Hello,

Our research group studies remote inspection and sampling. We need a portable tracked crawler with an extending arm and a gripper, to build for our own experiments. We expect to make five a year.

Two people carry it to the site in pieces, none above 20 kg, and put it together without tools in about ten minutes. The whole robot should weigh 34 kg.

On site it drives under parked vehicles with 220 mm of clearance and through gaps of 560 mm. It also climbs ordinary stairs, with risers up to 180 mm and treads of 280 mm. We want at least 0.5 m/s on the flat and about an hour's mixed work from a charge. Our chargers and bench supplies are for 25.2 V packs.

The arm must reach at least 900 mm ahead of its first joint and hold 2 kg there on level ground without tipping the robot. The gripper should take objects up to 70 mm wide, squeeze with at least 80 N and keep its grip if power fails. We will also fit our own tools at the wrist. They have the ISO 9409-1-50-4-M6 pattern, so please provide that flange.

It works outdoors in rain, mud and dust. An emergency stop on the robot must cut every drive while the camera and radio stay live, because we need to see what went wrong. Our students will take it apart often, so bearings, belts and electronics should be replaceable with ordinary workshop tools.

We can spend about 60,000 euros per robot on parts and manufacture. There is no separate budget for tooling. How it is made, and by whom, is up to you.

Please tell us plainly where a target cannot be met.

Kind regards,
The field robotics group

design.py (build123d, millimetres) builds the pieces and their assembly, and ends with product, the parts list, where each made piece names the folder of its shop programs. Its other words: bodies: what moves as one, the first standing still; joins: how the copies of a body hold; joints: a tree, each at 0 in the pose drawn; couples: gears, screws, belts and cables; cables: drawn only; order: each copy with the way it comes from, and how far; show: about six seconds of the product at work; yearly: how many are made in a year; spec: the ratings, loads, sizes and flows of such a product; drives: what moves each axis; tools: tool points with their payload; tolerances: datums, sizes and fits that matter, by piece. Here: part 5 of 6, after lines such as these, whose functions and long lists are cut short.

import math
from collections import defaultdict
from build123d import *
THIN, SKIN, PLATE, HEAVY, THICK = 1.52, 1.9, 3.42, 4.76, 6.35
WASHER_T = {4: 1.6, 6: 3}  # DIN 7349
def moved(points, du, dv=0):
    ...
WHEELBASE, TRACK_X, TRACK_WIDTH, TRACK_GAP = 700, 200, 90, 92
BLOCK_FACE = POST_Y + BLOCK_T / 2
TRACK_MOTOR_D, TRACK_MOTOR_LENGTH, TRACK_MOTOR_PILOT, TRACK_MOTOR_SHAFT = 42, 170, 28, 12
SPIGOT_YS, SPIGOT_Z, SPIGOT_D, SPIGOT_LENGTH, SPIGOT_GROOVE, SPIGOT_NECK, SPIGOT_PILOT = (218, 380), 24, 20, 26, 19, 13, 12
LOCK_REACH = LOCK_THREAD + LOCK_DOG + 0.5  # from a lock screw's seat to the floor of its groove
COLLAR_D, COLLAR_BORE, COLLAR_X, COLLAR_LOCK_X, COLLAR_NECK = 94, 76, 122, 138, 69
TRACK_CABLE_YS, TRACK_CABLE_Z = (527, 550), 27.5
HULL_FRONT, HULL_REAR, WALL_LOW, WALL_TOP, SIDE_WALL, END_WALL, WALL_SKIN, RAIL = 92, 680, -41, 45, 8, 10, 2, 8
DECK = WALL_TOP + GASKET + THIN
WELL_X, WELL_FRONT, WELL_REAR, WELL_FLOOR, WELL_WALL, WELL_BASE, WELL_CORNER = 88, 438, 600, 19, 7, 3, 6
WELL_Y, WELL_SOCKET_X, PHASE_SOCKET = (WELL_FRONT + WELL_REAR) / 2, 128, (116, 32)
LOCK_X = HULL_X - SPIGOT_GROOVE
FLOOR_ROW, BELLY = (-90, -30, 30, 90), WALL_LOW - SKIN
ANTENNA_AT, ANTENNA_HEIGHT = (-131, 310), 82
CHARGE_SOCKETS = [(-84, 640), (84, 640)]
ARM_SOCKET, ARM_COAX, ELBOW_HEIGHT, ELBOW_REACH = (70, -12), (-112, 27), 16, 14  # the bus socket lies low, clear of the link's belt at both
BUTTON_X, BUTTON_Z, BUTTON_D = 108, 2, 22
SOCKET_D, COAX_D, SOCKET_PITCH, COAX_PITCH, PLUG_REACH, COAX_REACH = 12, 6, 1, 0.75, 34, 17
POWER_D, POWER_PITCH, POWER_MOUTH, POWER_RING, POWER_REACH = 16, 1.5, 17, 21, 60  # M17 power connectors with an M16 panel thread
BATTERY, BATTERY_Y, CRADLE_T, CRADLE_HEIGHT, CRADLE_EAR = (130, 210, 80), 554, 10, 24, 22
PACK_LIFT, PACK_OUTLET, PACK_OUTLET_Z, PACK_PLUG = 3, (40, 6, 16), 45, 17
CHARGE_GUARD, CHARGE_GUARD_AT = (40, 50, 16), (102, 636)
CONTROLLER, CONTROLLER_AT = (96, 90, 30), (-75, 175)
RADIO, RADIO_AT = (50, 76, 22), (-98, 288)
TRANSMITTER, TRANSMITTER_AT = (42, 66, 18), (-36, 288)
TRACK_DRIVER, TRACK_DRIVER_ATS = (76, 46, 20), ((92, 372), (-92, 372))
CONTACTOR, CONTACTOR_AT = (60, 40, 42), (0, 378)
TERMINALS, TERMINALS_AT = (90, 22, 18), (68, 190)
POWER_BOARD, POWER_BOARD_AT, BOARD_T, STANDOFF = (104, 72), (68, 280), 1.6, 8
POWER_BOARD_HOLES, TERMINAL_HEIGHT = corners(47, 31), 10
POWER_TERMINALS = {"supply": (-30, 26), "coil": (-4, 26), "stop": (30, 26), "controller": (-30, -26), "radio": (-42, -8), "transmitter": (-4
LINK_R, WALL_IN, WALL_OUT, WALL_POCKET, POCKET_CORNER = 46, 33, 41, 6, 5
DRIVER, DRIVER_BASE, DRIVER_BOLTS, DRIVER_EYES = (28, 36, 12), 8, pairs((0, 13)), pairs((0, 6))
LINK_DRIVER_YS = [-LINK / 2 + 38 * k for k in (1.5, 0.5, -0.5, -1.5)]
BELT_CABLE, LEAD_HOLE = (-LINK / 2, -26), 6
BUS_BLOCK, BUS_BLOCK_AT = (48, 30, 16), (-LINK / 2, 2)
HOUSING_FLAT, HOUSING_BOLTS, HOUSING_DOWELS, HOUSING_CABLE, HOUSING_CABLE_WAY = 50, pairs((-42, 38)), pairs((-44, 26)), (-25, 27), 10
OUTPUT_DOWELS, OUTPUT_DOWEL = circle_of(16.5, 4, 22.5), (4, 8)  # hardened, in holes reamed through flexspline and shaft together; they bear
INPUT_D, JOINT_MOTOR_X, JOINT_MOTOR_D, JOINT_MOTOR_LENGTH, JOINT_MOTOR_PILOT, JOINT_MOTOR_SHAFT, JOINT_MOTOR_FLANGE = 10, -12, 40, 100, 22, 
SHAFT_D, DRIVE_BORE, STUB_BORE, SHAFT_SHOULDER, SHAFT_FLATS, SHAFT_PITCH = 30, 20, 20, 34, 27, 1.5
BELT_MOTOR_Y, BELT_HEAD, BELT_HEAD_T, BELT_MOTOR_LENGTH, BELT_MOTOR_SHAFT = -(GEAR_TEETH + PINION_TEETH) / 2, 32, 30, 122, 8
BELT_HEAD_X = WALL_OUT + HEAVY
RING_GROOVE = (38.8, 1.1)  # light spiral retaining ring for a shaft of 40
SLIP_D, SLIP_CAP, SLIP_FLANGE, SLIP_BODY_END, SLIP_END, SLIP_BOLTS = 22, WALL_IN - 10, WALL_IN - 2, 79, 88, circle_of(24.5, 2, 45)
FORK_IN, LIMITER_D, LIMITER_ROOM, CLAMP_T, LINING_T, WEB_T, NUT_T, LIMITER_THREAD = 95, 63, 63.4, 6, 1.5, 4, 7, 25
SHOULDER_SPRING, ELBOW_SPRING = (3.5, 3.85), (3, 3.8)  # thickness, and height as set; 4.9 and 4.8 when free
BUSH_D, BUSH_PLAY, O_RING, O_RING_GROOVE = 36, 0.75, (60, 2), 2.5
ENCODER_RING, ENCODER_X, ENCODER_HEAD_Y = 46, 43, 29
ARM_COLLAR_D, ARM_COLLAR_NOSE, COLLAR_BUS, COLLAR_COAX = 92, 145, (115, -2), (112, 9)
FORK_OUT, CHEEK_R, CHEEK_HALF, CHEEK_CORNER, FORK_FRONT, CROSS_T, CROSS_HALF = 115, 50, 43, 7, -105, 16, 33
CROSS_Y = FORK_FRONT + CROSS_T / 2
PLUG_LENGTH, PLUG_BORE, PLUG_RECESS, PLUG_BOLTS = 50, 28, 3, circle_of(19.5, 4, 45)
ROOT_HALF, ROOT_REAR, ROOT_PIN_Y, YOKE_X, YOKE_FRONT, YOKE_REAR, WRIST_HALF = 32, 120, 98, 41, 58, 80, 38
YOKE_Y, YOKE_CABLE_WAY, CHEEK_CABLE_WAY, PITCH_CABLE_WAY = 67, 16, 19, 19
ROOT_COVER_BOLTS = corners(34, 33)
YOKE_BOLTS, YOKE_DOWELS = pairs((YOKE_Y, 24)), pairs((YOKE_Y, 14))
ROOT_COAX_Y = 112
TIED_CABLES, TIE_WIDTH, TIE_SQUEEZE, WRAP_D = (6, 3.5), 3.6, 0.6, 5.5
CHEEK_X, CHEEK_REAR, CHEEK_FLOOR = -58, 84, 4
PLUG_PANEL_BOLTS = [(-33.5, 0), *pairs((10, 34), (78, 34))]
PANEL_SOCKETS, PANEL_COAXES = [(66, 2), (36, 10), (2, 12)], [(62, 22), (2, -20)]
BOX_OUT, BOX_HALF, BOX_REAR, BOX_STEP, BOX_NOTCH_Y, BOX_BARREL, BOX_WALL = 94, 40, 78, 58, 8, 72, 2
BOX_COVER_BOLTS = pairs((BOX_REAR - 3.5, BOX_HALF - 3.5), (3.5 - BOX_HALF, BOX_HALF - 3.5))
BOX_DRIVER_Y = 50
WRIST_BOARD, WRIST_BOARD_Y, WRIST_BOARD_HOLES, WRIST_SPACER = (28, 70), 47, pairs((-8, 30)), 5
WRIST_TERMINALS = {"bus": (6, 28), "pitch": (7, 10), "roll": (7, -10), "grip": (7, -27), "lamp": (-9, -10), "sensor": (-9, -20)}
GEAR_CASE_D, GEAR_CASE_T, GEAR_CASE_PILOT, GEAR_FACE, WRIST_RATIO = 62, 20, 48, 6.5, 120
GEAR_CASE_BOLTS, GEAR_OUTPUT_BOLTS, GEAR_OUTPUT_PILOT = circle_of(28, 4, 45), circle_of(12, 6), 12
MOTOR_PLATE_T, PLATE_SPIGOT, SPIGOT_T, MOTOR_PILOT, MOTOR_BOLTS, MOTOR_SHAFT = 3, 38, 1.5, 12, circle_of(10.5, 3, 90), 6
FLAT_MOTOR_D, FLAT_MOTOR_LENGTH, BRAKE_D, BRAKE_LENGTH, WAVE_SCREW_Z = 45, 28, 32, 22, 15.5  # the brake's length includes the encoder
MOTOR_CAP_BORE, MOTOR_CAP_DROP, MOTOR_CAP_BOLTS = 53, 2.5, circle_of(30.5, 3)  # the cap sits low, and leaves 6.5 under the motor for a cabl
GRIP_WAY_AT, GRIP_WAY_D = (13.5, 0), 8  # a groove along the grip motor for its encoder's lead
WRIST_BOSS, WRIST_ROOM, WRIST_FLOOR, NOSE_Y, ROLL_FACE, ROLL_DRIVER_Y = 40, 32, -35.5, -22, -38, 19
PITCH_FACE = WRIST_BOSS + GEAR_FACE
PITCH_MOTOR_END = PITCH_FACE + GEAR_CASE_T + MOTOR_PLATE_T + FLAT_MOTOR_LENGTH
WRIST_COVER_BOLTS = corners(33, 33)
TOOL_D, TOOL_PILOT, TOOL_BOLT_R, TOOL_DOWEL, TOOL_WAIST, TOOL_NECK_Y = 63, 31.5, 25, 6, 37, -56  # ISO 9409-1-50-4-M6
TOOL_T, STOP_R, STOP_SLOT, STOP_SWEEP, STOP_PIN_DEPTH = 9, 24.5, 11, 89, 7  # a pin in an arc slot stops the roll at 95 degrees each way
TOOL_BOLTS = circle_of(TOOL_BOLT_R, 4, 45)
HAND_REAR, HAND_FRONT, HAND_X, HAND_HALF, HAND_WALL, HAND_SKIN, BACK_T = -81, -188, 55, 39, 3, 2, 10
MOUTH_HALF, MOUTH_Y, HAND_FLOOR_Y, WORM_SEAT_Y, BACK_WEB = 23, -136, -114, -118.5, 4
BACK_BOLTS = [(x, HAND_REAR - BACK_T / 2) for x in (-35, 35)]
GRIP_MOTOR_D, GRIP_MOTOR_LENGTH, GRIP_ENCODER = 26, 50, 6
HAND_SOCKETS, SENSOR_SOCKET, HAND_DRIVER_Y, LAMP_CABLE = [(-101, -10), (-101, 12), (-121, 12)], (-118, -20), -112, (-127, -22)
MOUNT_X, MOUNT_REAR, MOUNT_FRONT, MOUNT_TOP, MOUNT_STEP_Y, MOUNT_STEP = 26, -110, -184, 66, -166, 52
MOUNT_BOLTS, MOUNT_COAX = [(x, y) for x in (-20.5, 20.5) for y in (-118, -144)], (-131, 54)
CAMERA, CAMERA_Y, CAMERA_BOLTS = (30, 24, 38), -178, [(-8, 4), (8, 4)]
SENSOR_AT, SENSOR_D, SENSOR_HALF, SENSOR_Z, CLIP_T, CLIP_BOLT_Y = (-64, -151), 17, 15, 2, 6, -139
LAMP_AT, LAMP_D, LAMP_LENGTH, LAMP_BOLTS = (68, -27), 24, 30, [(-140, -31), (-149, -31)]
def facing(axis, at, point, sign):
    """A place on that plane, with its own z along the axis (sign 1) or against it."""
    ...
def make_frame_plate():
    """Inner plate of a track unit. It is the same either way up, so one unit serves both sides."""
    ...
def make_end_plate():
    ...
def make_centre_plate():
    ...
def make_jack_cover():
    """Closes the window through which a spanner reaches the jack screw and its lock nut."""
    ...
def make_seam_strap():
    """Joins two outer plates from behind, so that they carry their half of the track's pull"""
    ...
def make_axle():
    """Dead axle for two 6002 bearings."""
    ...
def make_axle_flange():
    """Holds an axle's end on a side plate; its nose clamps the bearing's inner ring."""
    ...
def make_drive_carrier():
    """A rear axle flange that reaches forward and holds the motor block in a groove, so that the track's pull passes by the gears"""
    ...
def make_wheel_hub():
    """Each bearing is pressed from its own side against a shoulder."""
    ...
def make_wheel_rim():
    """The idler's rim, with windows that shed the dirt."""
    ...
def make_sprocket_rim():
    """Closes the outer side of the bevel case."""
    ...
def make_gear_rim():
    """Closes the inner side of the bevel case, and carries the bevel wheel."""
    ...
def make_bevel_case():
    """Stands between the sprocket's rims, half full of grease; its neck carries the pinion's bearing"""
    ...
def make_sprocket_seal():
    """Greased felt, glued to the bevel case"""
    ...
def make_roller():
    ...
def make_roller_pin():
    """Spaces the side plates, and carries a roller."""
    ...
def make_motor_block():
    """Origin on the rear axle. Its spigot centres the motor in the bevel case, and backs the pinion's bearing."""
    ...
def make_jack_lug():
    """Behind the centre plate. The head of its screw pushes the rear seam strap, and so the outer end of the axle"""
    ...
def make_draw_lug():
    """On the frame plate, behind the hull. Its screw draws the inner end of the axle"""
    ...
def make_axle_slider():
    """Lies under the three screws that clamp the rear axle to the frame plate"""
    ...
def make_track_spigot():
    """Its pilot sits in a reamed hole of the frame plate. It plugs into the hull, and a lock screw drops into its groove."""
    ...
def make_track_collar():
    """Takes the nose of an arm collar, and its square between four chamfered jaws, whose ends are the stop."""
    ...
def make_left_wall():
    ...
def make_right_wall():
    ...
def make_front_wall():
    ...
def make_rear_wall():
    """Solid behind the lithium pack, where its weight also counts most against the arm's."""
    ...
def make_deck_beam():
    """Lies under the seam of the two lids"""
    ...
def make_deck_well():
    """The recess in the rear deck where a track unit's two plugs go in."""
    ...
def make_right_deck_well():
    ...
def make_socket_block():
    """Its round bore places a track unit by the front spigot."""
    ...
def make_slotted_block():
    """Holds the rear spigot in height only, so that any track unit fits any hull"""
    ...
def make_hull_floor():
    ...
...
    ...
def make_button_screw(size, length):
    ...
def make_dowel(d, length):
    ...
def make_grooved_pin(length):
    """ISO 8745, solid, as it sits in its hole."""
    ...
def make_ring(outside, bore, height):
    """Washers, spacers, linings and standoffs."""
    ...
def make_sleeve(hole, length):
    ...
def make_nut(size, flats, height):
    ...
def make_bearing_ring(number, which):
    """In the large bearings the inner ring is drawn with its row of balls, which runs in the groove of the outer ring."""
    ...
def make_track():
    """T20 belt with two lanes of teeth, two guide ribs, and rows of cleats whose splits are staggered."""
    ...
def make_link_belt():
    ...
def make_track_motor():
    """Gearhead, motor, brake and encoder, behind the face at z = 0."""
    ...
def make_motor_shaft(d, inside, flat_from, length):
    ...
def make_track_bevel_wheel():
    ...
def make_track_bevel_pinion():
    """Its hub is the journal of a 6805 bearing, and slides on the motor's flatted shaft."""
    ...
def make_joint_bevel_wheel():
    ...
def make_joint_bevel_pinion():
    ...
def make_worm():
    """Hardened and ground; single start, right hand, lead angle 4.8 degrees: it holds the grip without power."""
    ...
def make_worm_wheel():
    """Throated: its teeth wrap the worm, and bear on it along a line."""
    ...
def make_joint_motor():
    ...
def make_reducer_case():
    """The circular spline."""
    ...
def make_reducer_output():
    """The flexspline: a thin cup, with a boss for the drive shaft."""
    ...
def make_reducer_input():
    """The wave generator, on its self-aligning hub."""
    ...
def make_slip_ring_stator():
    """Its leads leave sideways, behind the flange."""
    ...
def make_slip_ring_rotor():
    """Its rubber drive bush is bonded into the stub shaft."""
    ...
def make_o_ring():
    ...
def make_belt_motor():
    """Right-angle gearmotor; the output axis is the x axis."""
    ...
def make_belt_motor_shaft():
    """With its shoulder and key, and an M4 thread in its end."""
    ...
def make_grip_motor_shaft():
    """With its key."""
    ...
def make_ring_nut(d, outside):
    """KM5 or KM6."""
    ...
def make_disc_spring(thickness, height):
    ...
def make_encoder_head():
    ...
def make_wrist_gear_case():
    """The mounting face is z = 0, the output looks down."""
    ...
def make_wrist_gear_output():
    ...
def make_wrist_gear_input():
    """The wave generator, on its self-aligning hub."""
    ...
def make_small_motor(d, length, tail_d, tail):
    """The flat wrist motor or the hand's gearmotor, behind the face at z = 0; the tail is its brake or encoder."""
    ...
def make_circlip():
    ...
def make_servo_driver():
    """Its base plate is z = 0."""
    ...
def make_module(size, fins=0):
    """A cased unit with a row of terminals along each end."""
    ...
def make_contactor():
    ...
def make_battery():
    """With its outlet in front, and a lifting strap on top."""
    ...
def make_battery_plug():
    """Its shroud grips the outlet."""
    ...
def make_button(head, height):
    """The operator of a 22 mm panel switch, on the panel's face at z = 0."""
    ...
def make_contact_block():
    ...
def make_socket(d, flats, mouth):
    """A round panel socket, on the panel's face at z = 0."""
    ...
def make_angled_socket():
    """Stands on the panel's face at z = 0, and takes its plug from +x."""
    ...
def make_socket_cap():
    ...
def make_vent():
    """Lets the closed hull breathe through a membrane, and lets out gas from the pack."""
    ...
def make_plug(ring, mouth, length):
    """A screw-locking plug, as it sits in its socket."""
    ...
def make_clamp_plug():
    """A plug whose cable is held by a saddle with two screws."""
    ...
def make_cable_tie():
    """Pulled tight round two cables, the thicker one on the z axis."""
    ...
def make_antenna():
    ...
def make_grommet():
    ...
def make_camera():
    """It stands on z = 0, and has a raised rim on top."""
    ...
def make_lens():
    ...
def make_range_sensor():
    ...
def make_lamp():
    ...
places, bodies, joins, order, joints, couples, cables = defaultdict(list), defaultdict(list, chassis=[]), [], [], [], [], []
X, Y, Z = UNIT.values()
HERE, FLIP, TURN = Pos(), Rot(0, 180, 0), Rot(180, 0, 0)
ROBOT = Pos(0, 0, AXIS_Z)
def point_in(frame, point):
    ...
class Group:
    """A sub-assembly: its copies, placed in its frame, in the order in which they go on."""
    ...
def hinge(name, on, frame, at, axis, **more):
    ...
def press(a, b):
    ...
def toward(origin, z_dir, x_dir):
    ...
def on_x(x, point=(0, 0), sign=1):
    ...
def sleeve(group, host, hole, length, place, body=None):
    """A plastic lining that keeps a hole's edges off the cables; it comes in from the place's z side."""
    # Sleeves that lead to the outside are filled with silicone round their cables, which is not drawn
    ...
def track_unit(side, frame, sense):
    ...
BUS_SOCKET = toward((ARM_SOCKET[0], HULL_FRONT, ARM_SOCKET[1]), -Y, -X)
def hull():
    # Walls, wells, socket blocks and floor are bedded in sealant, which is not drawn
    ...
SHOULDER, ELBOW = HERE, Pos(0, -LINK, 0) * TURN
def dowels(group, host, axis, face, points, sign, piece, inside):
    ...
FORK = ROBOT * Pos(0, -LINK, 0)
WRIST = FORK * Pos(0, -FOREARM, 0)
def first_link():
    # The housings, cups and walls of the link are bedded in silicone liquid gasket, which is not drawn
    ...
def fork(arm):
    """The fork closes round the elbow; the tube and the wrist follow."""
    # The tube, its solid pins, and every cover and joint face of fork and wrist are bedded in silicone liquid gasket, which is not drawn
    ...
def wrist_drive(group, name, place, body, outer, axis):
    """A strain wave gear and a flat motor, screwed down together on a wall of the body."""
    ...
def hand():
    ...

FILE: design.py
def wrist():
    g = Group("wrist", WRIST, "forearm")
    root = g.put("Wrist root")
    for side in (1, -1):
        dowels(g, root, "X", side * YOKE_X, YOKE_DOWELS, side, "Dowel 4x10", 6)
    g.put("Root cover", HERE, -Y)
    g.stack("Button screw M3x6", "Y", YOKE_FRONT - THIN, ROOT_COVER_BOLTS, -1)
    sleeve(g, root, YOKE_CABLE_WAY, 15, on_x(15 - YOKE_X, (YOKE_Y, 0), -1))
    box = Group("drive box", WRIST, "forearm")
    box.put("Drive box")
    wrist_drive(box, "wrist pitch", on_x(PITCH_FACE), "forearm", "wrist", -X)
    housing = box.put("Wrist housing", HERE, -X, "wrist")
    box.stack("Flat screw M4x16", "X", WRIST_ROOM, GEAR_OUTPUT_BOLTS, -1, body="wrist", travel=100)
    _, ring = box.bearing(6805, on_x(-WRIST_BOSS), "forearm", "wrist", -X)
    press(ring, housing)
    wrist_drive(box, "wrist roll", facing("Y", ROLL_FACE, (0, 0), 1), "wrist", "hand", Y)
    box.put("Servo driver", Pos(0, ROLL_DRIVER_Y, WRIST_FLOOR), Y, "wrist")
    box.stack("Flat screw M3x8", "Z", -WRIST_HALF, moved(DRIVER_BOLTS, 0, ROLL_DRIVER_Y), -1, body="wrist")
    box.put("Dowel 6x12", facing("Y", TOOL_NECK_Y + 1 + STOP_PIN_DEPTH, (0, STOP_R), -1), -Y, "wrist", (housing, "press"))
    box.put("Wrist cover", HERE, Y, "wrist")
    box.stack("Button screw M3x6", "Y", WRIST_HALF + THIN, WRIST_COVER_BOLTS, 1, body="wrist")
    g.take(box, X)
    g.stack("Cap screw M5x16", "X", PITCH_FACE, YOKE_BOLTS, 1)
    sleeve(g, root, YOKE_CABLE_WAY, 21, on_x(PITCH_FACE - 20.5, (YOKE_Y, 0)))
    cheek = g.put("Wrist cheek", HERE, -X)
    sleeve(g, cheek, CHEEK_CABLE_WAY, 4, on_x(-YOKE_X, (YOKE_Y, 0), -1))
    sleeve(g, cheek, PITCH_CABLE_WAY, 12, on_x(12 - YOKE_X - CHEEK_FLOOR, (0, 0), -1))
    g.stack("Cap screw M5x12", "X", -YOKE_X - CHEEK_FLOOR, YOKE_BOLTS, -1)
    g.put("Plug panel", HERE, -X)
    g.stack("Button screw M3x8", "X", CHEEK_X - PLATE, PLUG_PANEL_BOLTS, -1)
    g.stack("Socket", "X", CHEEK_X - PLATE, PANEL_SOCKETS[:1], -1)
    g.stack("Brass socket", "X", CHEEK_X - PLATE, PANEL_SOCKETS[1:], -1)
    g.stack("Coax socket", "X", CHEEK_X - PLATE, PANEL_COAXES, -1)

    posts = moved(WRIST_BOARD_HOLES, WRIST_BOARD_Y)
    g.stack("Board spacer", "X", PITCH_FACE, posts, 1)
    g.put("Wrist board", on_x(PITCH_FACE + WRIST_SPACER, (WRIST_BOARD_Y, 0)), X)
    g.stack("Cap screw M3x12", "X", PITCH_FACE + WRIST_SPACER + BOARD_T, posts, 1)
    cover = Group("box cover", WRIST, "forearm")
    cover.put("Box cover")
    cover.put("Motor cap", Pos(0, 0, -MOTOR_CAP_DROP), X)
    cover.stack("Button screw M3x6", "X", BOX_OUT - THIN, moved(MOTOR_CAP_BOLTS, 0, -MOTOR_CAP_DROP), -1)
    cover.stack("Servo driver", "X", BOX_OUT - THIN, [(BOX_DRIVER_Y, 0)], -1)
    cover.stack("Button screw M3x6", "X", BOX_OUT, moved(DRIVER_BOLTS, BOX_DRIVER_Y), 1)
    g.take(cover, X)
    g.stack("Button screw M3x6", "X", BOX_OUT, BOX_COVER_BOLTS, 1)

    g.body = "hand"
    flange = g.put("Tool flange", HERE, -Y)
    g.stack("Cap screw M4x12", "Y", ROLL_FACE - GEAR_FACE - 6, GEAR_OUTPUT_BOLTS, -1)
    dowels(g, flange, "Y", HAND_REAR, [(0, TOOL_BOLT_R)], -1, "Dowel 6x12", 6)
    g.put("Hand back", HERE, -Y)
    g.stack("Cap screw M6x12", "Y", HAND_REAR - BACK_WEB, TOOL_BOLTS, -1)
    g.take(hand(), -Y)
    for up in (1, -1):
        g.stack("Flat screw M3x10", "Z", up * HAND_HALF, BACK_BOLTS, up)
    g.stack("Plug", "X", -HAND_X, HAND_SOCKETS[:1], -1)
    g.stack("Brass plug", "X", -HAND_X, HAND_SOCKETS[1:], -1)
    g.stack("Sensor plug", "X", -HAND_X, [SENSOR_SOCKET], -1)
    g.stack("Coax plug", "X", -MOUNT_X, [MOUNT_COAX], -1)
    g.body = "forearm"
    g.stack("Plug", "X", CHEEK_X - PLATE, PANEL_SOCKETS[:1], -1)
    g.stack("Brass plug", "X", CHEEK_X - PLATE, PANEL_SOCKETS[1:], -1)
    g.stack("Coax plug", "X", CHEEK_X - PLATE, PANEL_COAXES, -1)
    return g, root


def robot():
    hinge("shoulder", "chassis", ROBOT, (0, 0, 0), -X, moves="link", range=[-102, 118])
    hinge("elbow", "link", FORK, (0, 0, 0), -X, moves="forearm", range=[-120, 120])
    hinge("wrist pitch", "forearm", WRIST, (0, 0, 0), -X, moves="wrist", range=[-90, 90])
    hinge("wrist roll", "wrist", WRIST, (0, ROLL_FACE, 0), Y, moves="hand", range=[-90, 90])
    arm = first_link()
    fork(arm)
    group, root = wrist()
    arm.frame = WRIST
    arm.take(group, -Y)
    arm.put("Grooved pin 8x65", Pos(0, ROOT_PIN_Y, -32.5), Z, join=(root, "press"))
    for piece in ("Coax socket", "Coax plug"):
        arm.stack(piece, "Z", ROOT_HALF, [(0, ROOT_COAX_Y)], 1)

    field = Group("robot", ROBOT, "chassis")
    field.take(hull())
    field.take(track_unit("left", ROBOT, 1), X)
    field.take(arm, -X, travel=300)
    field.take(track_unit("right", ROBOT * FLIP, -1), -X)
    field.stack("Lock screw", "Z", SPIGOT_Z + SPIGOT_NECK / 2 + LOCK_REACH, [(s * LOCK_X, y) for s in (1, -1) for y in SPIGOT_YS], 1)
    field.stack("Lock screw", "Z", COLLAR_NECK / 2 + LOCK_REACH, [(s * COLLAR_LOCK_X, 0) for s in (1, -1)], 1)
    field.put("Bus plug", BUS_SOCKET * on_x(ELBOW_REACH, (0, ELBOW_HEIGHT)), -X, travel=20)
    field.stack("Coax plug", "Y", HULL_FRONT, [ARM_COAX], -1, travel=20)
    field.stack("Phase plug", "Y", WELL_FRONT, [(s * PHASE_SOCKET[0], PHASE_SOCKET[1]) for s in (1, -1)], 1, travel=40)
    field.stack("Signal plug", "Y", WELL_REAR, [(s * WELL_SOCKET_X, TRACK_CABLE_Z) for s in (1, -1)], -1, travel=40)
    order.extend(field.steps)


robot()

# ---------------------------------------------------------------- wiring
#
# The pack has its own protection, an 80 A fuse, a 5 A outlet and a 7.5 A charge inlet, all in one plug. It is charged in place.
# Charging: each capped socket > its 4 A fuse and ideal diode in the charge guard > the pack's inlet, so the sockets are dead from inside.
# Drive rail, 25.2 V, 60 A, 6 mm2: pack > contactor > terminal block > both track drivers, on 15 A fuses, and the arm bus, on a 20 A fuse, all 2.5 mm2.
# Control rail, 25.2 V, 3 A: the pack's 5 A outlet > main switch > power board. With the switch off, the contactor is open too.
# 12 V, 2 A, and 5 V, 2 A: from the power board, for radio, video transmitter and controller.
# Stop circuit: power board > stop button > contactor coil > the board's transistor, which the controller's watchdog holds on.
#   Either one cuts the drive rail, and all six brakes close; radio and camera stay live.
# Track motors, 10 A, 25 A peak: phases in 2.5 mm2 through a 26 A plug, brake and serial encoder through an 8-pole plug, both in the deck well.
# Arm bus, 2.5 mm2 and CAN; the controller keeps the sum of its drives to 20 A, 25 A peak: 26 A plug > shoulder slip ring > bus block.
#   The bus block fuses each of the link's four drivers at 7.5 A, in 0.75 mm2, and the wrist at 10 A, in 1.5 mm2: elbow slip ring > tube > a 23 A plug on the wrist board.
#   Shoulder and elbow drivers: motor, brake and motor encoder in one cable, the absolute encoder in another. Belt drivers: motor and encoder.
#   The wrist board fuses pitch and roll (3.5 A, 8.5 A peak, 0.75 mm2) at 5 A and the grip at 1.5 A, and makes 12 V, 0.5 A, for lamp and range sensor.
#   Pitch driver: the motor in one cable, brake and encoder in another, under the motor from its cap. Roll driver: all three in one cable.
#   Grip driver: the motor in one cable, the encoder in another, along the groove in tool flange and hand back.
#   Range sensor, three wires (12 V, 4 to 20 mA signal, 0 V): 3-pole plug on the hand > 8-pole loop > wrist board's shunt > analogue input of the pitch driver. None uses a shell.
# Video, one coaxial line that also feeds the camera: transmitter > coaxial socket > both slip rings > tube > wrist root > plug panel > camera.
# No plug on the hull fits the socket of another circuit.
#
# Tipping. The shoulder lies on the front axle, about which the chassis holds 92 N m; the level arm with 2 kg asks 83.
#   From the joint encoders, the shoulder's current and its inertial sensor the controller keeps the arm's moment 5 N m under that.
#   Before a load is taken far out, it lowers the link by 1.9 degrees, onto its belts, and bends the elbow up by 5 degrees.
#   It does not lift an overload, ramps the outstretched arm over 1 s, and draws it in when facing downhill.
#   A brake stop from 30 degrees a second has 0.9 J, less than the 1.4 J that would tip the robot: the rear rocks up and settles.

BEND, RED, BLACK_LEAD, GREY_LEAD, WHITE_LEAD = 3.4, "#b3261e rubber", "black rubber", "grey rubber", "white rubber"


def on(body, frame, *points):
    return [(body, Vector(point_in(frame, p))) for p in points]


def cable(d, finish, route, bend=BEND):
    """A cable from corner to corner of its route. Each corner is rounded to "bend" diameters, or as far as its neighbours leave room."""
    legs = [b - a for (_, a), (_, b) in zip(route, route[1:])]
    wanted = [0] + [bend * d * math.tan(math.radians(a.get_angle(b)) / 2) for a, b in zip(legs, legs[1:])] + [0]
    room = [1] + [leg.length / max(a + b, leg.length) for leg, a, b in zip(legs, wanted, wanted[1:])] + [1]
    reach = [t * min(a, b) for t, a, b in zip(wanted, room, room[1:])]
    through = []
    for k, leg in enumerate(legs):
        way = leg.normalized()
        ends = [(route[k][0], route[k][1] + way * reach[k]), (route[k + 1][0], route[k + 1][1] - way * reach[k + 1])]
        for body, point in ends if leg.length - reach[k] - reach[k + 1] > 1 else ends[k == len(legs) - 1:][:1]:
            through.append([body, [round(v, 2) for v in point], [round(v, 3) for v in way]])
    cables.append({"d": d, "finish": finish, "through": through})


def in_hull(*points):
    return on("chassis", ROBOT, *points)


def terminal(size, at, end, x, height):
    """Up from a terminal at the front (-1) or rear (1) end of a module, to that height."""
    x, y = at[0] + x, at[1] + end * (size[1] / 2 - 4.5)
    return [(x, y, WALL_LOW + size[2]), (x, y, height)]


def board_terminal(name, height, pin=0):
    x, y = moved(moved([POWER_TERMINALS[name]], 0, pin), *POWER_BOARD_AT)[0]
    return [(x, y, BELLY + STANDOFF + BOARD_T + TERMINAL_HEIGHT), (x, y, height)]


def lead(d, finish, start, end, *between):
    """A lead in the hull that rises from one terminal, runs over the modules and comes down on another."""
    cable(d, finish, in_hull(*start, *between, *end[::-1]))


def wire_hull():
    pack, contacts, (cx, cy) = BATTERY_Y - BATTERY[1] / 2 - PACK_PLUG, HULL_REAR - WALL_SKIN - 38, CONTACTOR_AT
    stud, front = WALL_LOW + CONTACTOR[2], HULL_FRONT + END_WALL
    lead(3, RED, [(-18, pack, 3), (-18, pack - 12, 3)], [(8 - BUTTON_X, contacts, 7), (8 - BUTTON_X, pack - 12, 3)])
    lead(5, RED, [(cx - 10, pack, 7), (cx - 10, pack - 10, 7)], [(cx - 10, cy + 4.5, stud - 3), (cx - 10, cy + 24, stud - 3)])
    lead(5, RED, [(cx + 10, cy, stud), (cx + 10, cy, 28)], terminal(TERMINALS, TERMINALS_AT, 1, -36, 28))
    lead(5, BLACK_LEAD, [(8, pack, 7), (8, pack - 14, 7)], terminal(TERMINALS, TERMINALS_AT, 1, -24, 18), (36, cy - 10, 18))
    lead(4.5, BLACK_LEAD, [(18, pack, 7), (18, pack - 16, 7)], terminal(CHARGE_GUARD, CHARGE_GUARD_AT, -1, -12, 7), (CHARGE_GUARD_AT[0] - 12, pack - 16, 7))
    (near, far), behind = CHARGE_SOCKETS, HULL_REAR - END_WALL - 4
    lead(3, BLACK_LEAD, [(*far, DECK - 8), (*far, 24)], terminal(CHARGE_GUARD, CHARGE_GUARD_AT, 1, -14, -12))
    lead(3, BLACK_LEAD, [(*near, DECK - 8), (*near, 4), (near[0], behind, 4)], terminal(CHARGE_GUARD, CHARGE_GUARD_AT, 1, -15, 4), (BATTERY[0] / 2, behind, 4))
    lead(3, RED, [(-BUTTON_X, contacts, -8), (-BUTTON_X, cy + 32, -8)], board_terminal("supply", -8), (-40, cy + 10, -8), (-30, cy - 40, -8))
    lead(3, BLACK_LEAD, board_terminal("supply", -2, -3), terminal(TERMINALS, TERMINALS_AT, 1, -12, -2))
    lead(3, GREY_LEAD, [(BUTTON_X, contacts, 2), (BUTTON_X, cy - 30, 2)], board_terminal("stop", 2))
    lead(3, GREY_LEAD, board_terminal("coil", -6), [(cx + CONTACTOR[0] / 2 - 5, cy, WALL_LOW + 8), (cx + CONTACTOR[0] / 2 - 5, cy, -6)])
    lead(3, GREY_LEAD, board_terminal("controller", 4), terminal(CONTROLLER, CONTROLLER_AT, 1, 38, 4))
    lead(3, GREY_LEAD, board_terminal("transmitter", -4), terminal(TRANSMITTER, TRANSMITTER_AT, 1, 10, -4))
    lead(3, GREY_LEAD, board_terminal("radio", 10), terminal(RADIO, RADIO_AT, -1, 16, 10))
    lead(3, GREY_LEAD, terminal(CONTROLLER, CONTROLLER_AT, 1, -25, 4), terminal(RADIO, RADIO_AT, -1, -2, 4))
    lead(2.5, BLACK_LEAD, terminal(TRANSMITTER, TRANSMITTER_AT, 1, -10, -4), terminal(RADIO, RADIO_AT, 1, 14, -4))
    lead(2.5, BLACK_LEAD, terminal(RADIO, RADIO_AT, 1, -12, 0), [(*ANTENNA_AT, DECK - 6), (*ANTENNA_AT, 18)])
    for side, at, x, height in zip((1, -1), TRACK_DRIVER_ATS, (36, 12), (10, 36)):
        lead(7, BLACK_LEAD, terminal(TERMINALS, TERMINALS_AT, 1, x, height), terminal(TRACK_DRIVER, at, -1, 25, height))
        lead(3, GREY_LEAD, terminal(CONTROLLER, CONTROLLER_AT, 1, 20 * side - 20, 22 if side > 0 else 16), terminal(TRACK_DRIVER, at, -1, -20, 22 if side > 0 else 16))
        lead(8, BLACK_LEAD, terminal(TRACK_DRIVER, at, 1, side * PHASE_SOCKET[0] - at[0], PHASE_SOCKET[1]), [(side * PHASE_SOCKET[0], WELL_FRONT - 2 * POWER_D / 3, PHASE_SOCKET[1])])
        rear = side * WELL_SOCKET_X, WELL_REAR + 8
        lead(4, GREY_LEAD, terminal(TRACK_DRIVER, at, 1, side * 32, -2), [(*rear, TRACK_CABLE_Z), (rear[0], rear[1] + 20, TRACK_CABLE_Z), (rear[0], rear[1] + 20, -2)], (rear[0], WELL_FRONT, -2))
    (x, z), (coax_x, coax_z) = ARM_SOCKET, ARM_COAX
    lead(7, BLACK_LEAD, terminal(TERMINALS, TERMINALS_AT, -1, x + 2 - TERMINALS_AT[0], 8), [(x + 2, front - 2, z + 2), (x + 2, front + 14, z + 2)])
    lead(2.5, GREY_LEAD, terminal(CONTROLLER, CONTROLLER_AT, -1, 38, 0), [(x - 4, front - 2, z), (x - 4, front + 14, z)])
    lead(3, BLACK_LEAD, terminal(TRANSMITTER, TRANSMITTER_AT, -1, 14, coax_z), [(coax_x, HULL_FRONT + 4, coax_z), (coax_x, front + 14, coax_z)], (-16, front + 14, coax_z))


def wire_track(frame, sense):
    def in_unit(*points):
        return on("chassis", frame, *[(x, y, sense * z) for x, y, z in points])

    tail, z, (phase_y, signal_y), (x, top) = WHEELBASE - BLOCK_FACE - TRACK_MOTOR_LENGTH, TRACK_CABLE_Z, TRACK_CABLE_YS, PHASE_SOCKET
    inner, outer = TRACK_X - 24, TRACK_X + 26
    cable(8, BLACK_LEAD, in_unit((x, WELL_FRONT + POWER_REACH, top), (x, phase_y, z), (inner, phase_y, z), (inner, tail - 40, z), (TRACK_X + 8, tail - 40, -12), (TRACK_X + 8, tail, -12)), 3.1)
    cable(4, GREY_LEAD, in_unit((WELL_SOCKET_X, WELL_REAR - PLUG_REACH, z), (WELL_SOCKET_X, signal_y, z), (outer, signal_y, z), (outer, tail - 18, z), (TRACK_X + 8, tail - 18, 6), (TRACK_X + 8, tail, 6)))


def driver_end(number, edge, side, height=33):
    """From the upper (1) or lower (-1) end of the terminal strip at the rear (1) or front (-1) edge of a driver in the link."""
    x, y = WALL_IN - DRIVER[2] + 2, LINK_DRIVER_YS[number] + edge * (DRIVER[0] / 2 - 4)
    return [(x, y, side * (DRIVER[1] / 2 - 3)), (x, y, side * height)]


def from_slip_ring(side, dx=0, dz=0):
    """From the back of a slip ring, along the cable wall and well clear of the bevel gears, out through the upper (1) or lower (-1) hole of the housing."""
    x, z = HOUSING_CABLE[0] + dx, side * (HOUSING_CABLE[1] + dz)
    return [(x, 0, side * SLIP_D / 2), (x, 0, z), (x, -HOUSING_FLAT - 14, z)]


def wire_arm():
    def in_link(*points):
        return on("link", ROBOT, *points)

    def at_elbow(*points):
        return on("link", ROBOT * ELBOW, *points)

    # Both leads hang in a slack loop between the collar and their plugs.
    (x, z), y, tail = COLLAR_BUS, HULL_FRONT - ELBOW_HEIGHT, ARM_SOCKET[0] - ELBOW_REACH - POWER_REACH
    cable(8.5, BLACK_LEAD, in_hull((-SLIP_END, -4, z), (-x, -4, z), (-x, y, z), (-62, y, -26), (tail - 14, y, ARM_SOCKET[1]), (tail, y, ARM_SOCKET[1])), 3.1)
    (x, z), (plug_x, plug_z), tail = COLLAR_COAX, ARM_COAX, HULL_FRONT - COAX_REACH
    cable(3, BLACK_LEAD, in_hull((-SLIP_END, 0, 6), (-x, 0, 6), (-x, 20, z), (-x, 58, z), (-x - 24, 58, z), (-x - 24, 46, plug_z), (plug_x, 52, plug_z), (plug_x, tail, plug_z)))

    block_y, block_top = BUS_BLOCK_AT[0], BUS_BLOCK[1] / 2 - BUS_BLOCK_AT[1]
    cheek, pin = 3.5 - FORK_OUT + THIN, FORK_FRONT - 0.7 * PLUG_LENGTH

    def to_tube(z):
        return on("forearm", FORK, (-SLIP_END, 0, z), (cheek, 0, z), (cheek, CROSS_Y, z), (2, CROSS_Y, z), (9, pin, z))

    for finish, d, thin, (dx, dz), z in ((RED, 3, 2.5, (-1.6, -1), 3.75), (BLACK_LEAD, 3, 2.5, (1.6, -1), 1.25), (GREY_LEAD, 2, 2, (0, 2), -1)):
        x, top = HOUSING_CABLE[0] + dx, HOUSING_CABLE[1] + dz
        cable(d, finish, in_link(*from_slip_ring(1, dx, dz), (x, block_y + 20, top), (x, block_y + 20, block_top)))
        cable(thin, finish, at_elbow(*from_slip_ring(-1, dx, dz)) + in_link((x, block_y - 20, top), (x, block_y - 20, block_top)))
        cable(thin, finish, to_tube(z) + on("forearm", WRIST, (9, ROOT_PIN_Y - 4, z + 1), (3, YOKE_Y, z + 1), *wrist_terminal("bus", YOKE_Y, z + 1)))
    cable(3, BLACK_LEAD, in_link(*from_slip_ring(-1, -1.5), (HOUSING_CABLE[0], block_y, -32)) + at_elbow(*from_slip_ring(1, -1.5)[::-1]))
    cable(3, BLACK_LEAD, to_tube(-3.5) + on("forearm", WRIST, (0, ROOT_COAX_Y + 30, -2), (0, ROOT_COAX_Y, -2), (0, ROOT_COAX_Y, ROOT_HALF - 4)))
    for number, edge in enumerate((1, 1, -1, -1)):
        x, y, top = HOUSING_CABLE[0], block_y + 12 - 8 * number, 38 if number in (0, 3) else 33
        cable(5, BLACK_LEAD, in_link((x, y, block_top), (x, y, top), *driver_end(number, edge, 1, top)[::-1]))

    for place, over, number, edge in ((SHOULDER, 1, 0, 1), (ELBOW, -1, 3, -1)):
        tail, x, z = 8 - HOUSING_FLAT - JOINT_MOTOR_LENGTH, HOUSING_CABLE[0] + 1.6, -over * HOUSING_CABLE[1]
        cable(5, BLACK_LEAD, in_link(*driver_end(number, -edge, -1, 35)) + on("link", ROBOT * place, (JOINT_MOTOR_X, tail, -over * 35), (JOINT_MOTOR_X, tail, -over * 17)))
        way = [(-WALL_OUT, ENCODER_HEAD_Y, 0), (x, ENCODER_HEAD_Y, 0), (x, 10, z), (x, -HOUSING_FLAT - 14, z)]
        cable(2.5, GREY_LEAD, on("link", ROBOT * place, *way) + in_link(*driver_end(number, edge, -1)[::-1]))
    face, (y, z) = WALL_IN - DRIVER[2], BELT_CABLE
    for turn, number, edge, x in ((HERE, 1, -1, 6), (FLIP, 2, 1, 4)):
        way = [(BELT_HEAD_X + BELT_HEAD_T / 2, y, -14), (BELT_HEAD_X + BELT_HEAD_T / 2, y, z), (x, y, z)]
        end = LINK_DRIVER_YS[number] + edge * (DRIVER[0] / 2 - 4), 4 * (2 * number - 3)
        cable(4, BLACK_LEAD, on("link", ROBOT * turn, *way) + in_link((x if turn is HERE else -x, *end), (face, *end)))


def wrist_terminal(name, y, z):
    """Through the drive box's wall, and over the edge of the wrist board to one of its terminals."""
    u, v = moved([WRIST_TERMINALS[name]], WRIST_BOARD_Y)[0]
    top = PITCH_FACE + WRIST_SPACER + BOARD_T + TERMINAL_HEIGHT
    return [(top + 12, y, z), (top + 2, u, v)]


def tie_together(thick, thin, start, end):
    """Lays a thin cable along a thick one, from one of their points to another, and ties them at both."""
    run, ties = thick["through"][start:end], Group("cable tie", HERE, "forearm")
    beside = Vector(run[0][2]).cross(Vector(run[-1][2])).normalized() * (thick["d"] + thin["d"]) / 2
    thin["through"][start:end] = [[body, [round(v, 2) for v in Vector(point) + beside], way] for body, point, way in run]
    for _, point, way in (run[0], run[-1]):
        ties.put("Cable tie", toward(point, way, beside), in_place="tied")
    order.extend(ties.steps)


def wire_wrist():
    def on_yoke(*points):
        return on("forearm", WRIST, *points)

    def on_hand(*points):
        return on("hand", WRIST, *points)

    lane, back, panel = -YOKE_X - CHEEK_FLOOR - 3, CHEEK_X - PLATE + 8, CHEEK_X - PLATE
    bus, lamp, sensor = PANEL_SOCKETS
    feed, video = PANEL_COAXES
    pitch_driver, roll_driver, strip = BOX_OUT - THIN - DRIVER[2], WRIST_FLOOR + DRIVER[2], DRIVER[0] / 2 - 4

    def to_cheek(name, y, z):
        return [*wrist_terminal(name, YOKE_Y + y, z)[::-1], (lane, YOKE_Y + y, z)]

    cable(3, BLACK_LEAD, on_yoke(*wrist_terminal("grip", YOKE_Y + 4, -2)[::-1], (0, YOKE_Y + 4, -2), (back, bus[0] + 3, -1)))
    cable(2.5, GREY_LEAD, on_yoke(*to_cheek("lamp", -4.5, -0.5), (lane, lamp[0] + 14, lamp[1] - 6), (back, *lamp)))
    cable(2.5, GREY_LEAD, on_yoke(*to_cheek("sensor", -3.4, -3.8), (lane, sensor[0] + 13, sensor[1] - 14), (back, *sensor)))
    for finish, dy, z in ((RED, -2, 2), (BLACK_LEAD, 0, 0), (GREY_LEAD, 2, -2)):
        inside = on("wrist", WRIST, (-28, -2, z), (-28, 28 + z, -18), (-strip - 3, 28 + z, roll_driver - 2))
        cable(2, finish, on_yoke(*to_cheek("roll", 0.5 + dy, -5.2), (lane - 2, 44, z - 16), (lane - 2, -2, z)) + inside)
    cable(2, BLACK_LEAD, on_yoke((panel + 4, *feed), (lane, *feed), (lane - 5, feed[0] - 12, -22), (lane, *video), (panel + 4, *video)))
    u, v = moved([WRIST_TERMINALS["pitch"]], WRIST_BOARD_Y)[0]
    cable(5, BLACK_LEAD, on_yoke((PITCH_FACE + WRIST_SPACER + BOARD_T + TERMINAL_HEIGHT, u, v), (pitch_driver + 4, u, v)))
    cable(5, BLACK_LEAD, on_yoke((pitch_driver + 2, BOX_DRIVER_Y - DRIVER[0] / 2 + 1, 0), (pitch_driver + 2, FLAT_MOTOR_D / 2, 0)))
    under, near = -(FLAT_MOTOR_D / 2 + MOTOR_CAP_BORE / 2 + MOTOR_CAP_DROP) / 2, BOX_DRIVER_Y - strip
    cable(5, GREY_LEAD, on_yoke((PITCH_MOTOR_END + 15, 0, -BRAKE_D / 2), (PITCH_MOTOR_END + 3, 0, under), (pitch_driver - 4, 0, under), (pitch_driver - 2, near, -34), (pitch_driver + 2, near, 3 - DRIVER[1] / 2)), 3.1)
    cable(5, BLACK_LEAD, on("wrist", WRIST, (strip, 28, roll_driver), (strip, 28, -math.sqrt(BRAKE_D**2 / 4 - strip**2))))

    # The loops outside are long enough for 90 degrees of pitch and of roll together.
    plug, coax, hand_plug = panel - PLUG_REACH, panel - COAX_REACH, -HAND_X - PLUG_REACH
    hand_bus, hand_sensor, hand_lamp = HAND_SOCKETS
    top = ROOT_HALF + COAX_REACH
    cable(2.5, WHITE_LEAD, on_yoke((0, ROOT_COAX_Y, top), (0, ROOT_COAX_Y, top + 10), (-50, 106, 50), (-112, 84, 20), (coax - 22, *feed), (coax, *feed)), 12)
    cable(TIED_CABLES[0], BLACK_LEAD, on_yoke((plug, *bus), (plug - 28, *bus), (-166, 118, -10), (-184, 24, -60)) + on_hand((-218, -156, 5), (hand_plug - 36, *hand_bus), (hand_plug, *hand_bus)), 12)
    cable(TIED_CABLES[1], BLACK_LEAD, on_yoke((plug, *lamp), (plug - 20, *lamp), (-160, 118, -10), (-170, 0, -60)) + on_hand((-205, -184, 12), (hand_plug - 20, *hand_lamp), (hand_plug, *hand_lamp)), 16)
    tie_together(*cables[-2:], 2, 4)
    cable(6, BLACK_LEAD, on_yoke((plug, *sensor), (plug - 26, *sensor), (-154, 58, -10), (-148, 24, -62)) + on_hand((-134, -56, -38), (hand_plug - 34, *hand_sensor), (hand_plug, *hand_sensor)), 12)
    # The leads of camera and range sensor lie in spiral wrap, which is drawn smooth
    mount_plug = -MOUNT_X - COAX_REACH
    cable(WRAP_D, BLACK_LEAD, on_yoke((coax, *video), (coax - 24, *video), (-126, 46, -46), (-106, -48, -62)) + on_hand((-78, -76, -10), (-78, -110, 50), (mount_plug - 18, *MOUNT_COAX), (mount_plug, *MOUNT_COAX)), 12)
    foot, coax = SENSOR_Z - SENSOR_HALF - CLIP_T, -HAND_X - COAX_REACH
    cable(WRAP_D, BLACK_LEAD, on_hand((coax, *SENSOR_SOCKET), (coax - 26, *SENSOR_SOCKET), (-122, -74, -50), (-126, -112, -60), (*SENSOR_AT, foot - 30), (*SENSOR_AT, foot)), 12)

    back, driver, wall = 8 - HAND_X, HAND_X - HAND_WALL - DRIVER[2], HAND_DRIVER_Y + DRIVER[0] / 2 - 4
    cable(3, BLACK_LEAD, on_hand((back, *hand_bus), (back + 14, *hand_bus), (-10, wall, -19), (18, wall, -19), (driver, wall, -10)))
    cable(3, BLACK_LEAD, on_hand((driver, wall, 9), (driver - 10, wall, 9), (9, HAND_REAR - 9, 9.4)))
    groove, encoder = (GRIP_MOTOR_D / 2 + GRIP_WAY_AT[0] + GRIP_WAY_D / 2) / 2, HAND_FLOOR_Y + MOTOR_PLATE_T + GRIP_MOTOR_LENGTH + GRIP_ENCODER / 2
    cable(3, GREY_LEAD, on_hand((driver, wall, 0), (groove, wall, 0), (groove, encoder - 2.2, 0), (GRIP_MOTOR_D / 2 - 2, encoder + 1.5, 0)), 3.1)
    cable(2, GREY_LEAD, on_hand((back - 4, *SENSOR_SOCKET), (back + 9, *SENSOR_SOCKET), (back + 9, hand_sensor[0] - 5, hand_sensor[1] - 6), (back, *hand_sensor)))
    lamp_rear = HAND_FRONT + 2 + LAMP_LENGTH
    cable(2.5, GREY_LEAD, on_hand((back, *hand_lamp), (back + 10, *hand_lamp), (back + 10, wall - 2, 24), (36, wall - 2, 24), (34, wall - 4, -24), (40, *LAMP_CABLE), (LAMP_AT[0], *LAMP_CABLE), (LAMP_AT[0], lamp_rear, LAMP_AT[1])))
    camera = CAMERA_Y + CAMERA_BOLTS[0][1]
    cable(2, BLACK_LEAD, on_hand((4 - MOUNT_X, *MOUNT_COAX), (0, *MOUNT_COAX), (0, MOUNT_COAX[0] - 20, HAND_HALF), (0, camera, HAND_HALF), (0, camera, MOUNT_STEP)))


wire_hull()
wire_track(ROBOT, 1)
wire_track(ROBOT * FLIP, -1)
wire_arm()
wire_wrist()


def copies(name, shape):
    return [place * shape for place in places[name]]


if __name__ == "__main__":
    assembly = Compound(children=[
        *copies("Drive wall", make_drive_wall()),  # Drive wall
        *copies("Cable sleeve 6x9", make_sleeve(6, 9)),  # Cable sleeve 6x9
        *copies("Cable sleeve 6x16", make_sleeve(6, 16)),  # Cable sleeve 6x16
        *copies("Servo driver", make_servo_driver()),  # Servo driver
        *copies("Gear cup", make_gear_cup()),  # Gear cup
        *copies("Presser ring", make_presser_ring()),  # Presser ring
        *copies("Presser flange", make_presser_flange()),  # Presser flange
        *copies("Output dowel", make_dowel(*OUTPUT_DOWEL)),  # Output dowel
        *copies("Bearing 5008 inner", make_bearing_ring(5008, "inner")),  # Bearing 5008 inner
        *copies("Bearing 5008 outer", make_bearing_ring(5008, "outer")),  # Bearing 5008 outer
        *copies("Bearing 6900 inner", make_bearing_ring(6900, "inner")),  # Bearing 6900 inner
        *copies("Bearing 6900 outer", make_bearing_ring(6900, "outer")),  # Bearing 6900 outer
        *copies("Bearing 688 inner", make_bearing_ring(688, "inner")),  # Bearing 688 inner
        *copies("Bearing 688 outer", make_bearing_ring(688, "outer")),  # Bearing 688 outer
        *copies("Reducer case", make_reducer_case()),  # Reducer case
        *copies("Reducer output", make_reducer_output()),  # Reducer output
        *copies("Input shaft", make_input_shaft()),  # Input shaft
        *copies("Reducer input", make_reducer_input()),  # Reducer input
        *copies("Joint bevel wheel", make_joint_bevel_wheel()),  # Joint bevel wheel
        *copies("Joint motor", make_joint_motor()),  # Joint motor
        *copies("Joint motor shaft", make_motor_shaft(JOINT_MOTOR_SHAFT, 20, HOUSING_FLAT - 36, 30)),  # Joint motor shaft
        *copies("Joint bevel pinion", make_joint_bevel_pinion()),  # Joint bevel pinion
        *copies("Joint housing", make_joint_housing()),  # Joint housing
        *copies("Cable wall", make_cable_wall()),  # Cable wall
        *copies("Bearing 6806 inner", make_bearing_ring(6806, "inner")),  # Bearing 6806 inner
        *copies("Bearing 6806 outer", make_bearing_ring(6806, "outer")),  # Bearing 6806 outer
        *copies("Encoder head", make_encoder_head()),  # Encoder head
        *copies("Stub shaft", make_stub_shaft()),  # Stub shaft
        *copies("Encoder ring", make_ring(ENCODER_RING, SHAFT_SHOULDER + 0.05, 5)),  # Encoder ring
        *copies("Slip ring stator", make_slip_ring_stator()),  # Slip ring stator
        *copies("Slip ring rotor", make_slip_ring_rotor()),  # Slip ring rotor
        *copies("Bus block", make_module(BUS_BLOCK)),  # Bus block
        *copies("Drive shaft", make_drive_shaft()),  # Drive shaft
        *copies("Cover gasket", make_cover_gasket()),  # Cover gasket
        *copies("End cover", make_end_cover()),  # End cover
        *copies("Middle cover", make_middle_cover()),  # Middle cover
        *copies("Belt pulley", make_belt_pulley()),  # Belt pulley
        *copies("Belt idler", make_belt_idler()),  # Belt idler
        *copies("Idler hub", make_idler_hub()),  # Idler hub
        *copies("Tension cam", make_tension_cam()),  # Tension cam
        *copies("Bearing 6808 inner", make_bearing_ring(6808, "inner")),  # Bearing 6808 inner
        *copies("Bearing 6808 outer", make_bearing_ring(6808, "outer")),  # Bearing 6808 outer
        *copies("Retaining ring", make_ring(43.5, RING_GROOVE[0], 1)),  # Retaining ring
        *copies("Elbow sleeve", make_elbow_sleeve()),  # Elbow sleeve
        *copies("Gearhead pad", make_gearhead_pad()),  # Gearhead pad
        *copies("Belt gear", make_belt_gear()),  # Belt gear
        *copies("Shaft sleeve", make_shaft_sleeve()),  # Shaft sleeve
        *copies("Belt motor", make_belt_motor()),  # Belt motor
        *copies("Belt motor shaft", make_belt_motor_shaft()),  # Belt motor shaft
        *copies("Belt pinion", make_belt_pinion()),  # Belt pinion
        *copies("Gear tray", make_gear_tray()),  # Gear tray
        *copies("Pulley seal", make_pulley_seal()),  # Pulley seal
        *copies("Link post", make_link_post()),  # Link post
        *copies("Slide bed", make_slide_bed()),  # Slide bed
        *copies("Bed liner", make_bed_liner()),  # Bed liner
        *copies("Link belt", make_link_belt()),  # Link belt
        *copies("Link side", make_link_side()),  # Link side
        *copies("Shaft washer", make_shaft_washer()),  # Shaft washer
        *copies("Clamp plate", make_clamp_plate()),  # Clamp plate
        *copies("O-ring", make_o_ring()),  # O-ring
        *copies("Limiter bush", make_limiter_bush()),  # Limiter bush
        *copies("Friction lining", make_ring(LIMITER_D, BUSH_D + 0.2, LINING_T)),  # Friction lining
        *copies("Drive collar", make_drive_collar()),  # Drive collar
        *copies("Shoulder spring", make_disc_spring(*SHOULDER_SPRING)),  # Shoulder spring
        *copies("Limiter nut", make_ring_nut(LIMITER_THREAD, 38)),  # Limiter nut
        *copies("Cable collar", make_cable_collar()),  # Cable collar
        *copies("Cable sleeve 10x22", make_sleeve(10, 22)),  # Cable sleeve 10x22
        *copies("Cable sleeve 11x16", make_sleeve(11, 16)),  # Cable sleeve 11x16
        *copies("Cable sleeve 12x74", make_sleeve(12, 74)),  # Cable sleeve 12x74
        *copies("Ring nut", make_ring_nut(SHAFT_D, 45)),  # Ring nut
        *copies("Drive cheek", make_drive_cheek()),  # Drive cheek
        *copies("Elbow spring", make_disc_spring(*ELBOW_SPRING)),  # Elbow spring
        *copies("Cross plate", make_cross_plate()),  # Cross plate
        *copies("Tube plug", make_tube_plug()),  # Tube plug
        *copies("Limiter cap", make_limiter_cap()),  # Limiter cap
        *copies("Cable cheek", make_cable_cheek()),  # Cable cheek
        *copies("Cheek cover", make_cheek_cover()),  # Cheek cover
        *copies("Forearm tube", make_forearm_tube()),  # Forearm tube
        *copies("Grooved pin 8x55", make_grooved_pin(55)),  # Grooved pin 8x55
        *copies("Wrist root", make_wrist_root()),  # Wrist root
        *copies("Root cover", make_root_cover()),  # Root cover
        *copies("Cable sleeve 16x15", make_sleeve(16, 15)),  # Cable sleeve 16x15
        *copies("Drive box", make_drive_box()),  # Drive box
        *copies("Wrist gear case", make_wrist_gear_case()),  # Wrist gear case
        *copies("Wrist gear output", make_wrist_gear_output()),  # Wrist gear output
        *copies("Wrist gear input", make_wrist_gear_input()),  # Wrist gear input
        *copies("Motor plate", make_motor_plate()),  # Motor plate

        *copies("Wrist motor", make_small_motor(FLAT_MOTOR_D, FLAT_MOTOR_LENGTH, BRAKE_D, BRAKE_LENGTH)),  # Wrist motor
        *copies("Wrist motor shaft", make_motor_shaft(MOTOR_SHAFT, 12, 3, 14)),  # Wrist motor shaft
        *copies("Wrist housing", make_wrist_housing()),  # Wrist housing
        *copies("Bearing 6805 inner", make_bearing_ring(6805, "inner")),  # Bearing 6805 inner
        *copies("Bearing 6805 outer", make_bearing_ring(6805, "outer")),  # Bearing 6805 outer
        *copies("Wrist cover", make_wrist_cover()),  # Wrist cover
        *copies("Cable sleeve 16x21", make_sleeve(16, 21)),  # Cable sleeve 16x21
        *copies("Wrist cheek", make_wrist_cheek()),  # Wrist cheek
        *copies("Cable sleeve 19x4", make_sleeve(19, 4)),  # Cable sleeve 19x4
        *copies("Cable sleeve 19x12", make_sleeve(19, 12)),  # Cable sleeve 19x12
        *copies("Cable sleeve 20x14", make_sleeve(20, 14)),  # Cable sleeve 20x14
        *copies("Plug panel", make_plug_panel()),  # Plug panel
        *copies("Socket", make_socket(SOCKET_D, 14, 9)),  # Socket
        *copies("Bus socket", make_angled_socket()),  # Bus socket
        *copies("Charge socket", make_socket(SOCKET_D, 14, 9)),  # Charge socket
        *copies("Socket cap", make_socket_cap()),  # Socket cap
        *copies("Cable tie", make_cable_tie()),  # Cable tie
        *copies("Signal socket", make_socket(SOCKET_D, 14, 9)),  # Signal socket
        *copies("Phase socket", make_socket(POWER_D, POWER_RING, POWER_MOUTH)),  # Phase socket
        *copies("Brass socket", make_socket(SOCKET_D, 14, 9)),  # Brass socket
        *copies("Coax socket", make_socket(COAX_D, 8, 4.5)),  # Coax socket
        *copies("Sensor socket", make_socket(COAX_D, 8, 5)),  # Sensor socket
        *copies("Board spacer", make_ring(6, 3.2, WRIST_SPACER)),  # Board spacer
        *copies("Wrist board", make_wrist_board()),  # Wrist board
        *copies("Box cover", make_box_cover()),  # Box cover
        *copies("Motor cap", make_motor_cap()),  # Motor cap
        *copies("Tool flange", make_tool_flange()),  # Tool flange
        *copies("Hand back", make_hand_back()),  # Hand back
        *copies("Hand housing", make_hand_housing()),  # Hand housing
        *copies("Worm", make_worm()),  # Worm
        *copies("Worm shaft", make_worm_shaft()),  # Worm shaft
        *copies("Bearing 6001 inner", make_bearing_ring(6001, "inner")),  # Bearing 6001 inner
        *copies("Bearing 6001 outer", make_bearing_ring(6001, "outer")),  # Bearing 6001 outer
        *copies("Circlip", make_circlip()),  # Circlip
        *copies("Bearing spacer", make_bearing_spacer()),  # Bearing spacer
        *copies("Grip motor", make_small_motor(GRIP_MOTOR_D, GRIP_MOTOR_LENGTH, GRIP_MOTOR_D - 4, GRIP_ENCODER)),  # Grip motor
        *copies("Grip motor shaft", make_grip_motor_shaft()),  # Grip motor shaft
        *copies("Worm wheel", make_worm_wheel()),  # Worm wheel
        *copies("Finger bush", make_finger_bush()),  # Finger bush
        *copies("Jaw", make_jaw()),  # Jaw
        *copies("Finger spacer", make_finger_spacer()),  # Finger spacer
        *copies("Finger plate", make_finger_plate()),  # Finger plate
        *copies("Finger tip", make_finger_tip()),  # Finger tip
        *copies("Jaw pad", make_jaw_pad()),  # Jaw pad
        *copies("Tip pad", make_tip_pad()),  # Tip pad
        *copies("Hand cover", make_hand_cover()),  # Hand cover
        *copies("Camera mount", make_camera_mount()),  # Camera mount
        *copies("Camera", make_camera()),  # Camera
        *copies("Lens", make_lens()),  # Lens
        *copies("Range sensor", make_range_sensor()),  # Range sensor
        *copies("Sensor clip", make_sensor_clip()),  # Sensor clip
        *copies("Lamp", make_lamp()),  # Lamp
        *copies("Plug", make_plug(14, 9, PLUG_REACH)),  # Plug
        *copies("Signal plug", make_plug(14, 9, PLUG_REACH)),  # Signal plug
        *copies("Bus plug", make_plug(POWER_RING, POWER_MOUTH, POWER_REACH)),  # Bus plug
        *copies("Phase plug", make_plug(POWER_RING, POWER_MOUTH, POWER_REACH)),  # Phase plug
        *copies("Brass plug", make_clamp_plug()),  # Brass plug
        *copies("Coax plug", make_plug(9, 4.5, COAX_REACH)),  # Coax plug
        *copies("Sensor plug", make_plug(9, 5, COAX_REACH)),  # Sensor plug
        *copies("Grooved pin 8x65", make_grooved_pin(65)),  # Grooved pin 8x65
        *copies("Front wall", make_front_wall()),  # Front wall
        *copies("Rear wall", make_rear_wall()),  # Rear wall
        *copies("Stop button", make_button(38, 22)),  # Stop button
        *copies("Contact block", make_contact_block()),  # Contact block
        *copies("Main switch", make_button(26, 20)),  # Main switch
        *copies("Deck beam", make_deck_beam()),  # Deck beam
        *copies("Left wall", make_left_wall()),  # Left wall
        *copies("Socket block", make_socket_block()),  # Socket block
        *copies("Slotted block", make_slotted_block()),  # Slotted block
        *copies("Deck well", make_deck_well()),  # Deck well
        *copies("Right deck well", make_right_deck_well()),  # Right deck well
        *copies("Right wall", make_right_wall()),  # Right wall
        *copies("Hull floor", make_hull_floor()),  # Hull floor
        *copies("Skid plate", make_skid_plate()),  # Skid plate
        *copies("Standoff", make_ring(4.2, 3, STANDOFF)),  # Standoff
        *copies("Controller", make_module(CONTROLLER, 9)),  # Controller
        *copies("Data radio", make_module(RADIO)),  # Data radio
        *copies("Video transmitter", make_module(TRANSMITTER, 4)),  # Video transmitter
        *copies("Track driver", make_module(TRACK_DRIVER, 7)),  # Track driver
        *copies("Contactor", make_contactor()),  # Contactor
        *copies("Terminal block", make_module(TERMINALS)),  # Terminal block
        *copies("Charge guard", make_module(CHARGE_GUARD, 4)),  # Charge guard
        *copies("Battery cradle", make_battery_cradle()),  # Battery cradle
        *copies("Power board", make_power_board()),  # Power board
        *copies("Battery", make_battery()),  # Battery
        *copies("Battery plug", make_battery_plug()),  # Battery plug
        *copies("Lid gasket", make_lid_gasket()),  # Lid gasket
        *copies("Front lid", make_front_lid()),  # Front lid
        *copies("Antenna", make_antenna()),  # Antenna
        *copies("Thin nut M6x0.75", make_nut(COAX_D, 10, 3.2)),  # Thin nut M6x0.75
        *copies("Rear lid", make_rear_lid()),  # Rear lid
        *copies("Vent", make_vent()),  # Vent
        *copies("Battery pad", make_battery_pad()),  # Battery pad
        *copies("Panel nut M6", make_nut(COAX_D, 8, 2)),  # Panel nut M6
        *copies("Panel nut M12", make_nut(SOCKET_D, 15, 2.5)),  # Panel nut M12
        *copies("Panel nut M16", make_nut(POWER_D, 19, 3)),  # Panel nut M16
        *copies("Motor block", make_motor_block()),  # Motor block
        *copies("Bevel case", make_bevel_case()),  # Bevel case
        *copies("Sprocket seal", make_sprocket_seal()),  # Sprocket seal
        *copies("Track motor", make_track_motor()),  # Track motor
        *copies("Track motor shaft", make_motor_shaft(TRACK_MOTOR_SHAFT, 20, BLOCK_FACE - 55, 34)),  # Track motor shaft
        *copies("Track bevel pinion", make_track_bevel_pinion()),  # Track bevel pinion
        *copies("End plate", make_end_plate()),  # End plate
        *copies("Axle", make_axle()),  # Axle
        *copies("Bearing 6002 inner", make_bearing_ring(6002, "inner")),  # Bearing 6002 inner
        *copies("Bearing 6002 outer", make_bearing_ring(6002, "outer")),  # Bearing 6002 outer
        *copies("Wheel hub", make_wheel_hub()),  # Wheel hub
        *copies("Track bevel wheel", make_track_bevel_wheel()),  # Track bevel wheel
        *copies("Wheel rim", make_wheel_rim()),  # Wheel rim
        *copies("Gear rim", make_gear_rim()),  # Gear rim
        *copies("Sprocket rim", make_sprocket_rim()),  # Sprocket rim
        *copies("Axle flange", make_axle_flange()),  # Axle flange
        *copies("Drive carrier", make_drive_carrier()),  # Drive carrier
        *copies("Seam strap", make_seam_strap()),  # Seam strap
        *copies("Frame plate", make_frame_plate()),  # Frame plate
        *copies("Track spigot", make_track_spigot()),  # Track spigot
        *copies("Grommet", make_grommet()),  # Grommet
        *copies("Track collar", make_track_collar()),  # Track collar
        *copies("Jack lug", make_jack_lug()),  # Jack lug
        *copies("Draw lug", make_draw_lug()),  # Draw lug
        *copies("Axle slider", make_axle_slider()),  # Axle slider
        *copies("Jack cover", make_jack_cover()),  # Jack cover
        *copies("Roller pin", make_roller_pin()),  # Roller pin
        *copies("Roller", make_roller()),  # Roller
        *copies("Nut M6", make_nut(6, 10, 5.2)),  # Nut M6
        *copies("Heavy washer M6", make_ring(17, 6.4, WASHER_T[6])),  # Heavy washer M6
        *copies("Heavy washer M4", make_ring(12, 4.3, WASHER_T[4])),  # Heavy washer M4
        *copies("Track", make_track()),  # Track
        *copies("Centre plate", make_centre_plate()),  # Centre plate
        *copies("Bright screw M3x10", make_button_screw(3, 10)),  # Bright screw M3x10
        *copies("Bright screw M3x12", make_button_screw(3, 12)),  # Bright screw M3x12
        *copies("Bright screw M3x20", make_button_screw(3, 20)),  # Bright screw M3x20
        *copies("Bright screw M3x8", make_button_screw(3, 8)),  # Bright screw M3x8
        *copies("Bright screw M5x5", make_button_screw(5, 5)),  # Bright screw M5x5
        *copies("Button screw M3x6", make_button_screw(3, 6)),  # Button screw M3x6
        *copies("Button screw M3x8", make_button_screw(3, 8)),  # Button screw M3x8
        *copies("Button screw M4x10", make_button_screw(4, 10)),  # Button screw M4x10
        *copies("Button screw M4x12", make_button_screw(4, 12)),  # Button screw M4x12
        *copies("Button screw M4x8", make_button_screw(4, 8)),  # Button screw M4x8
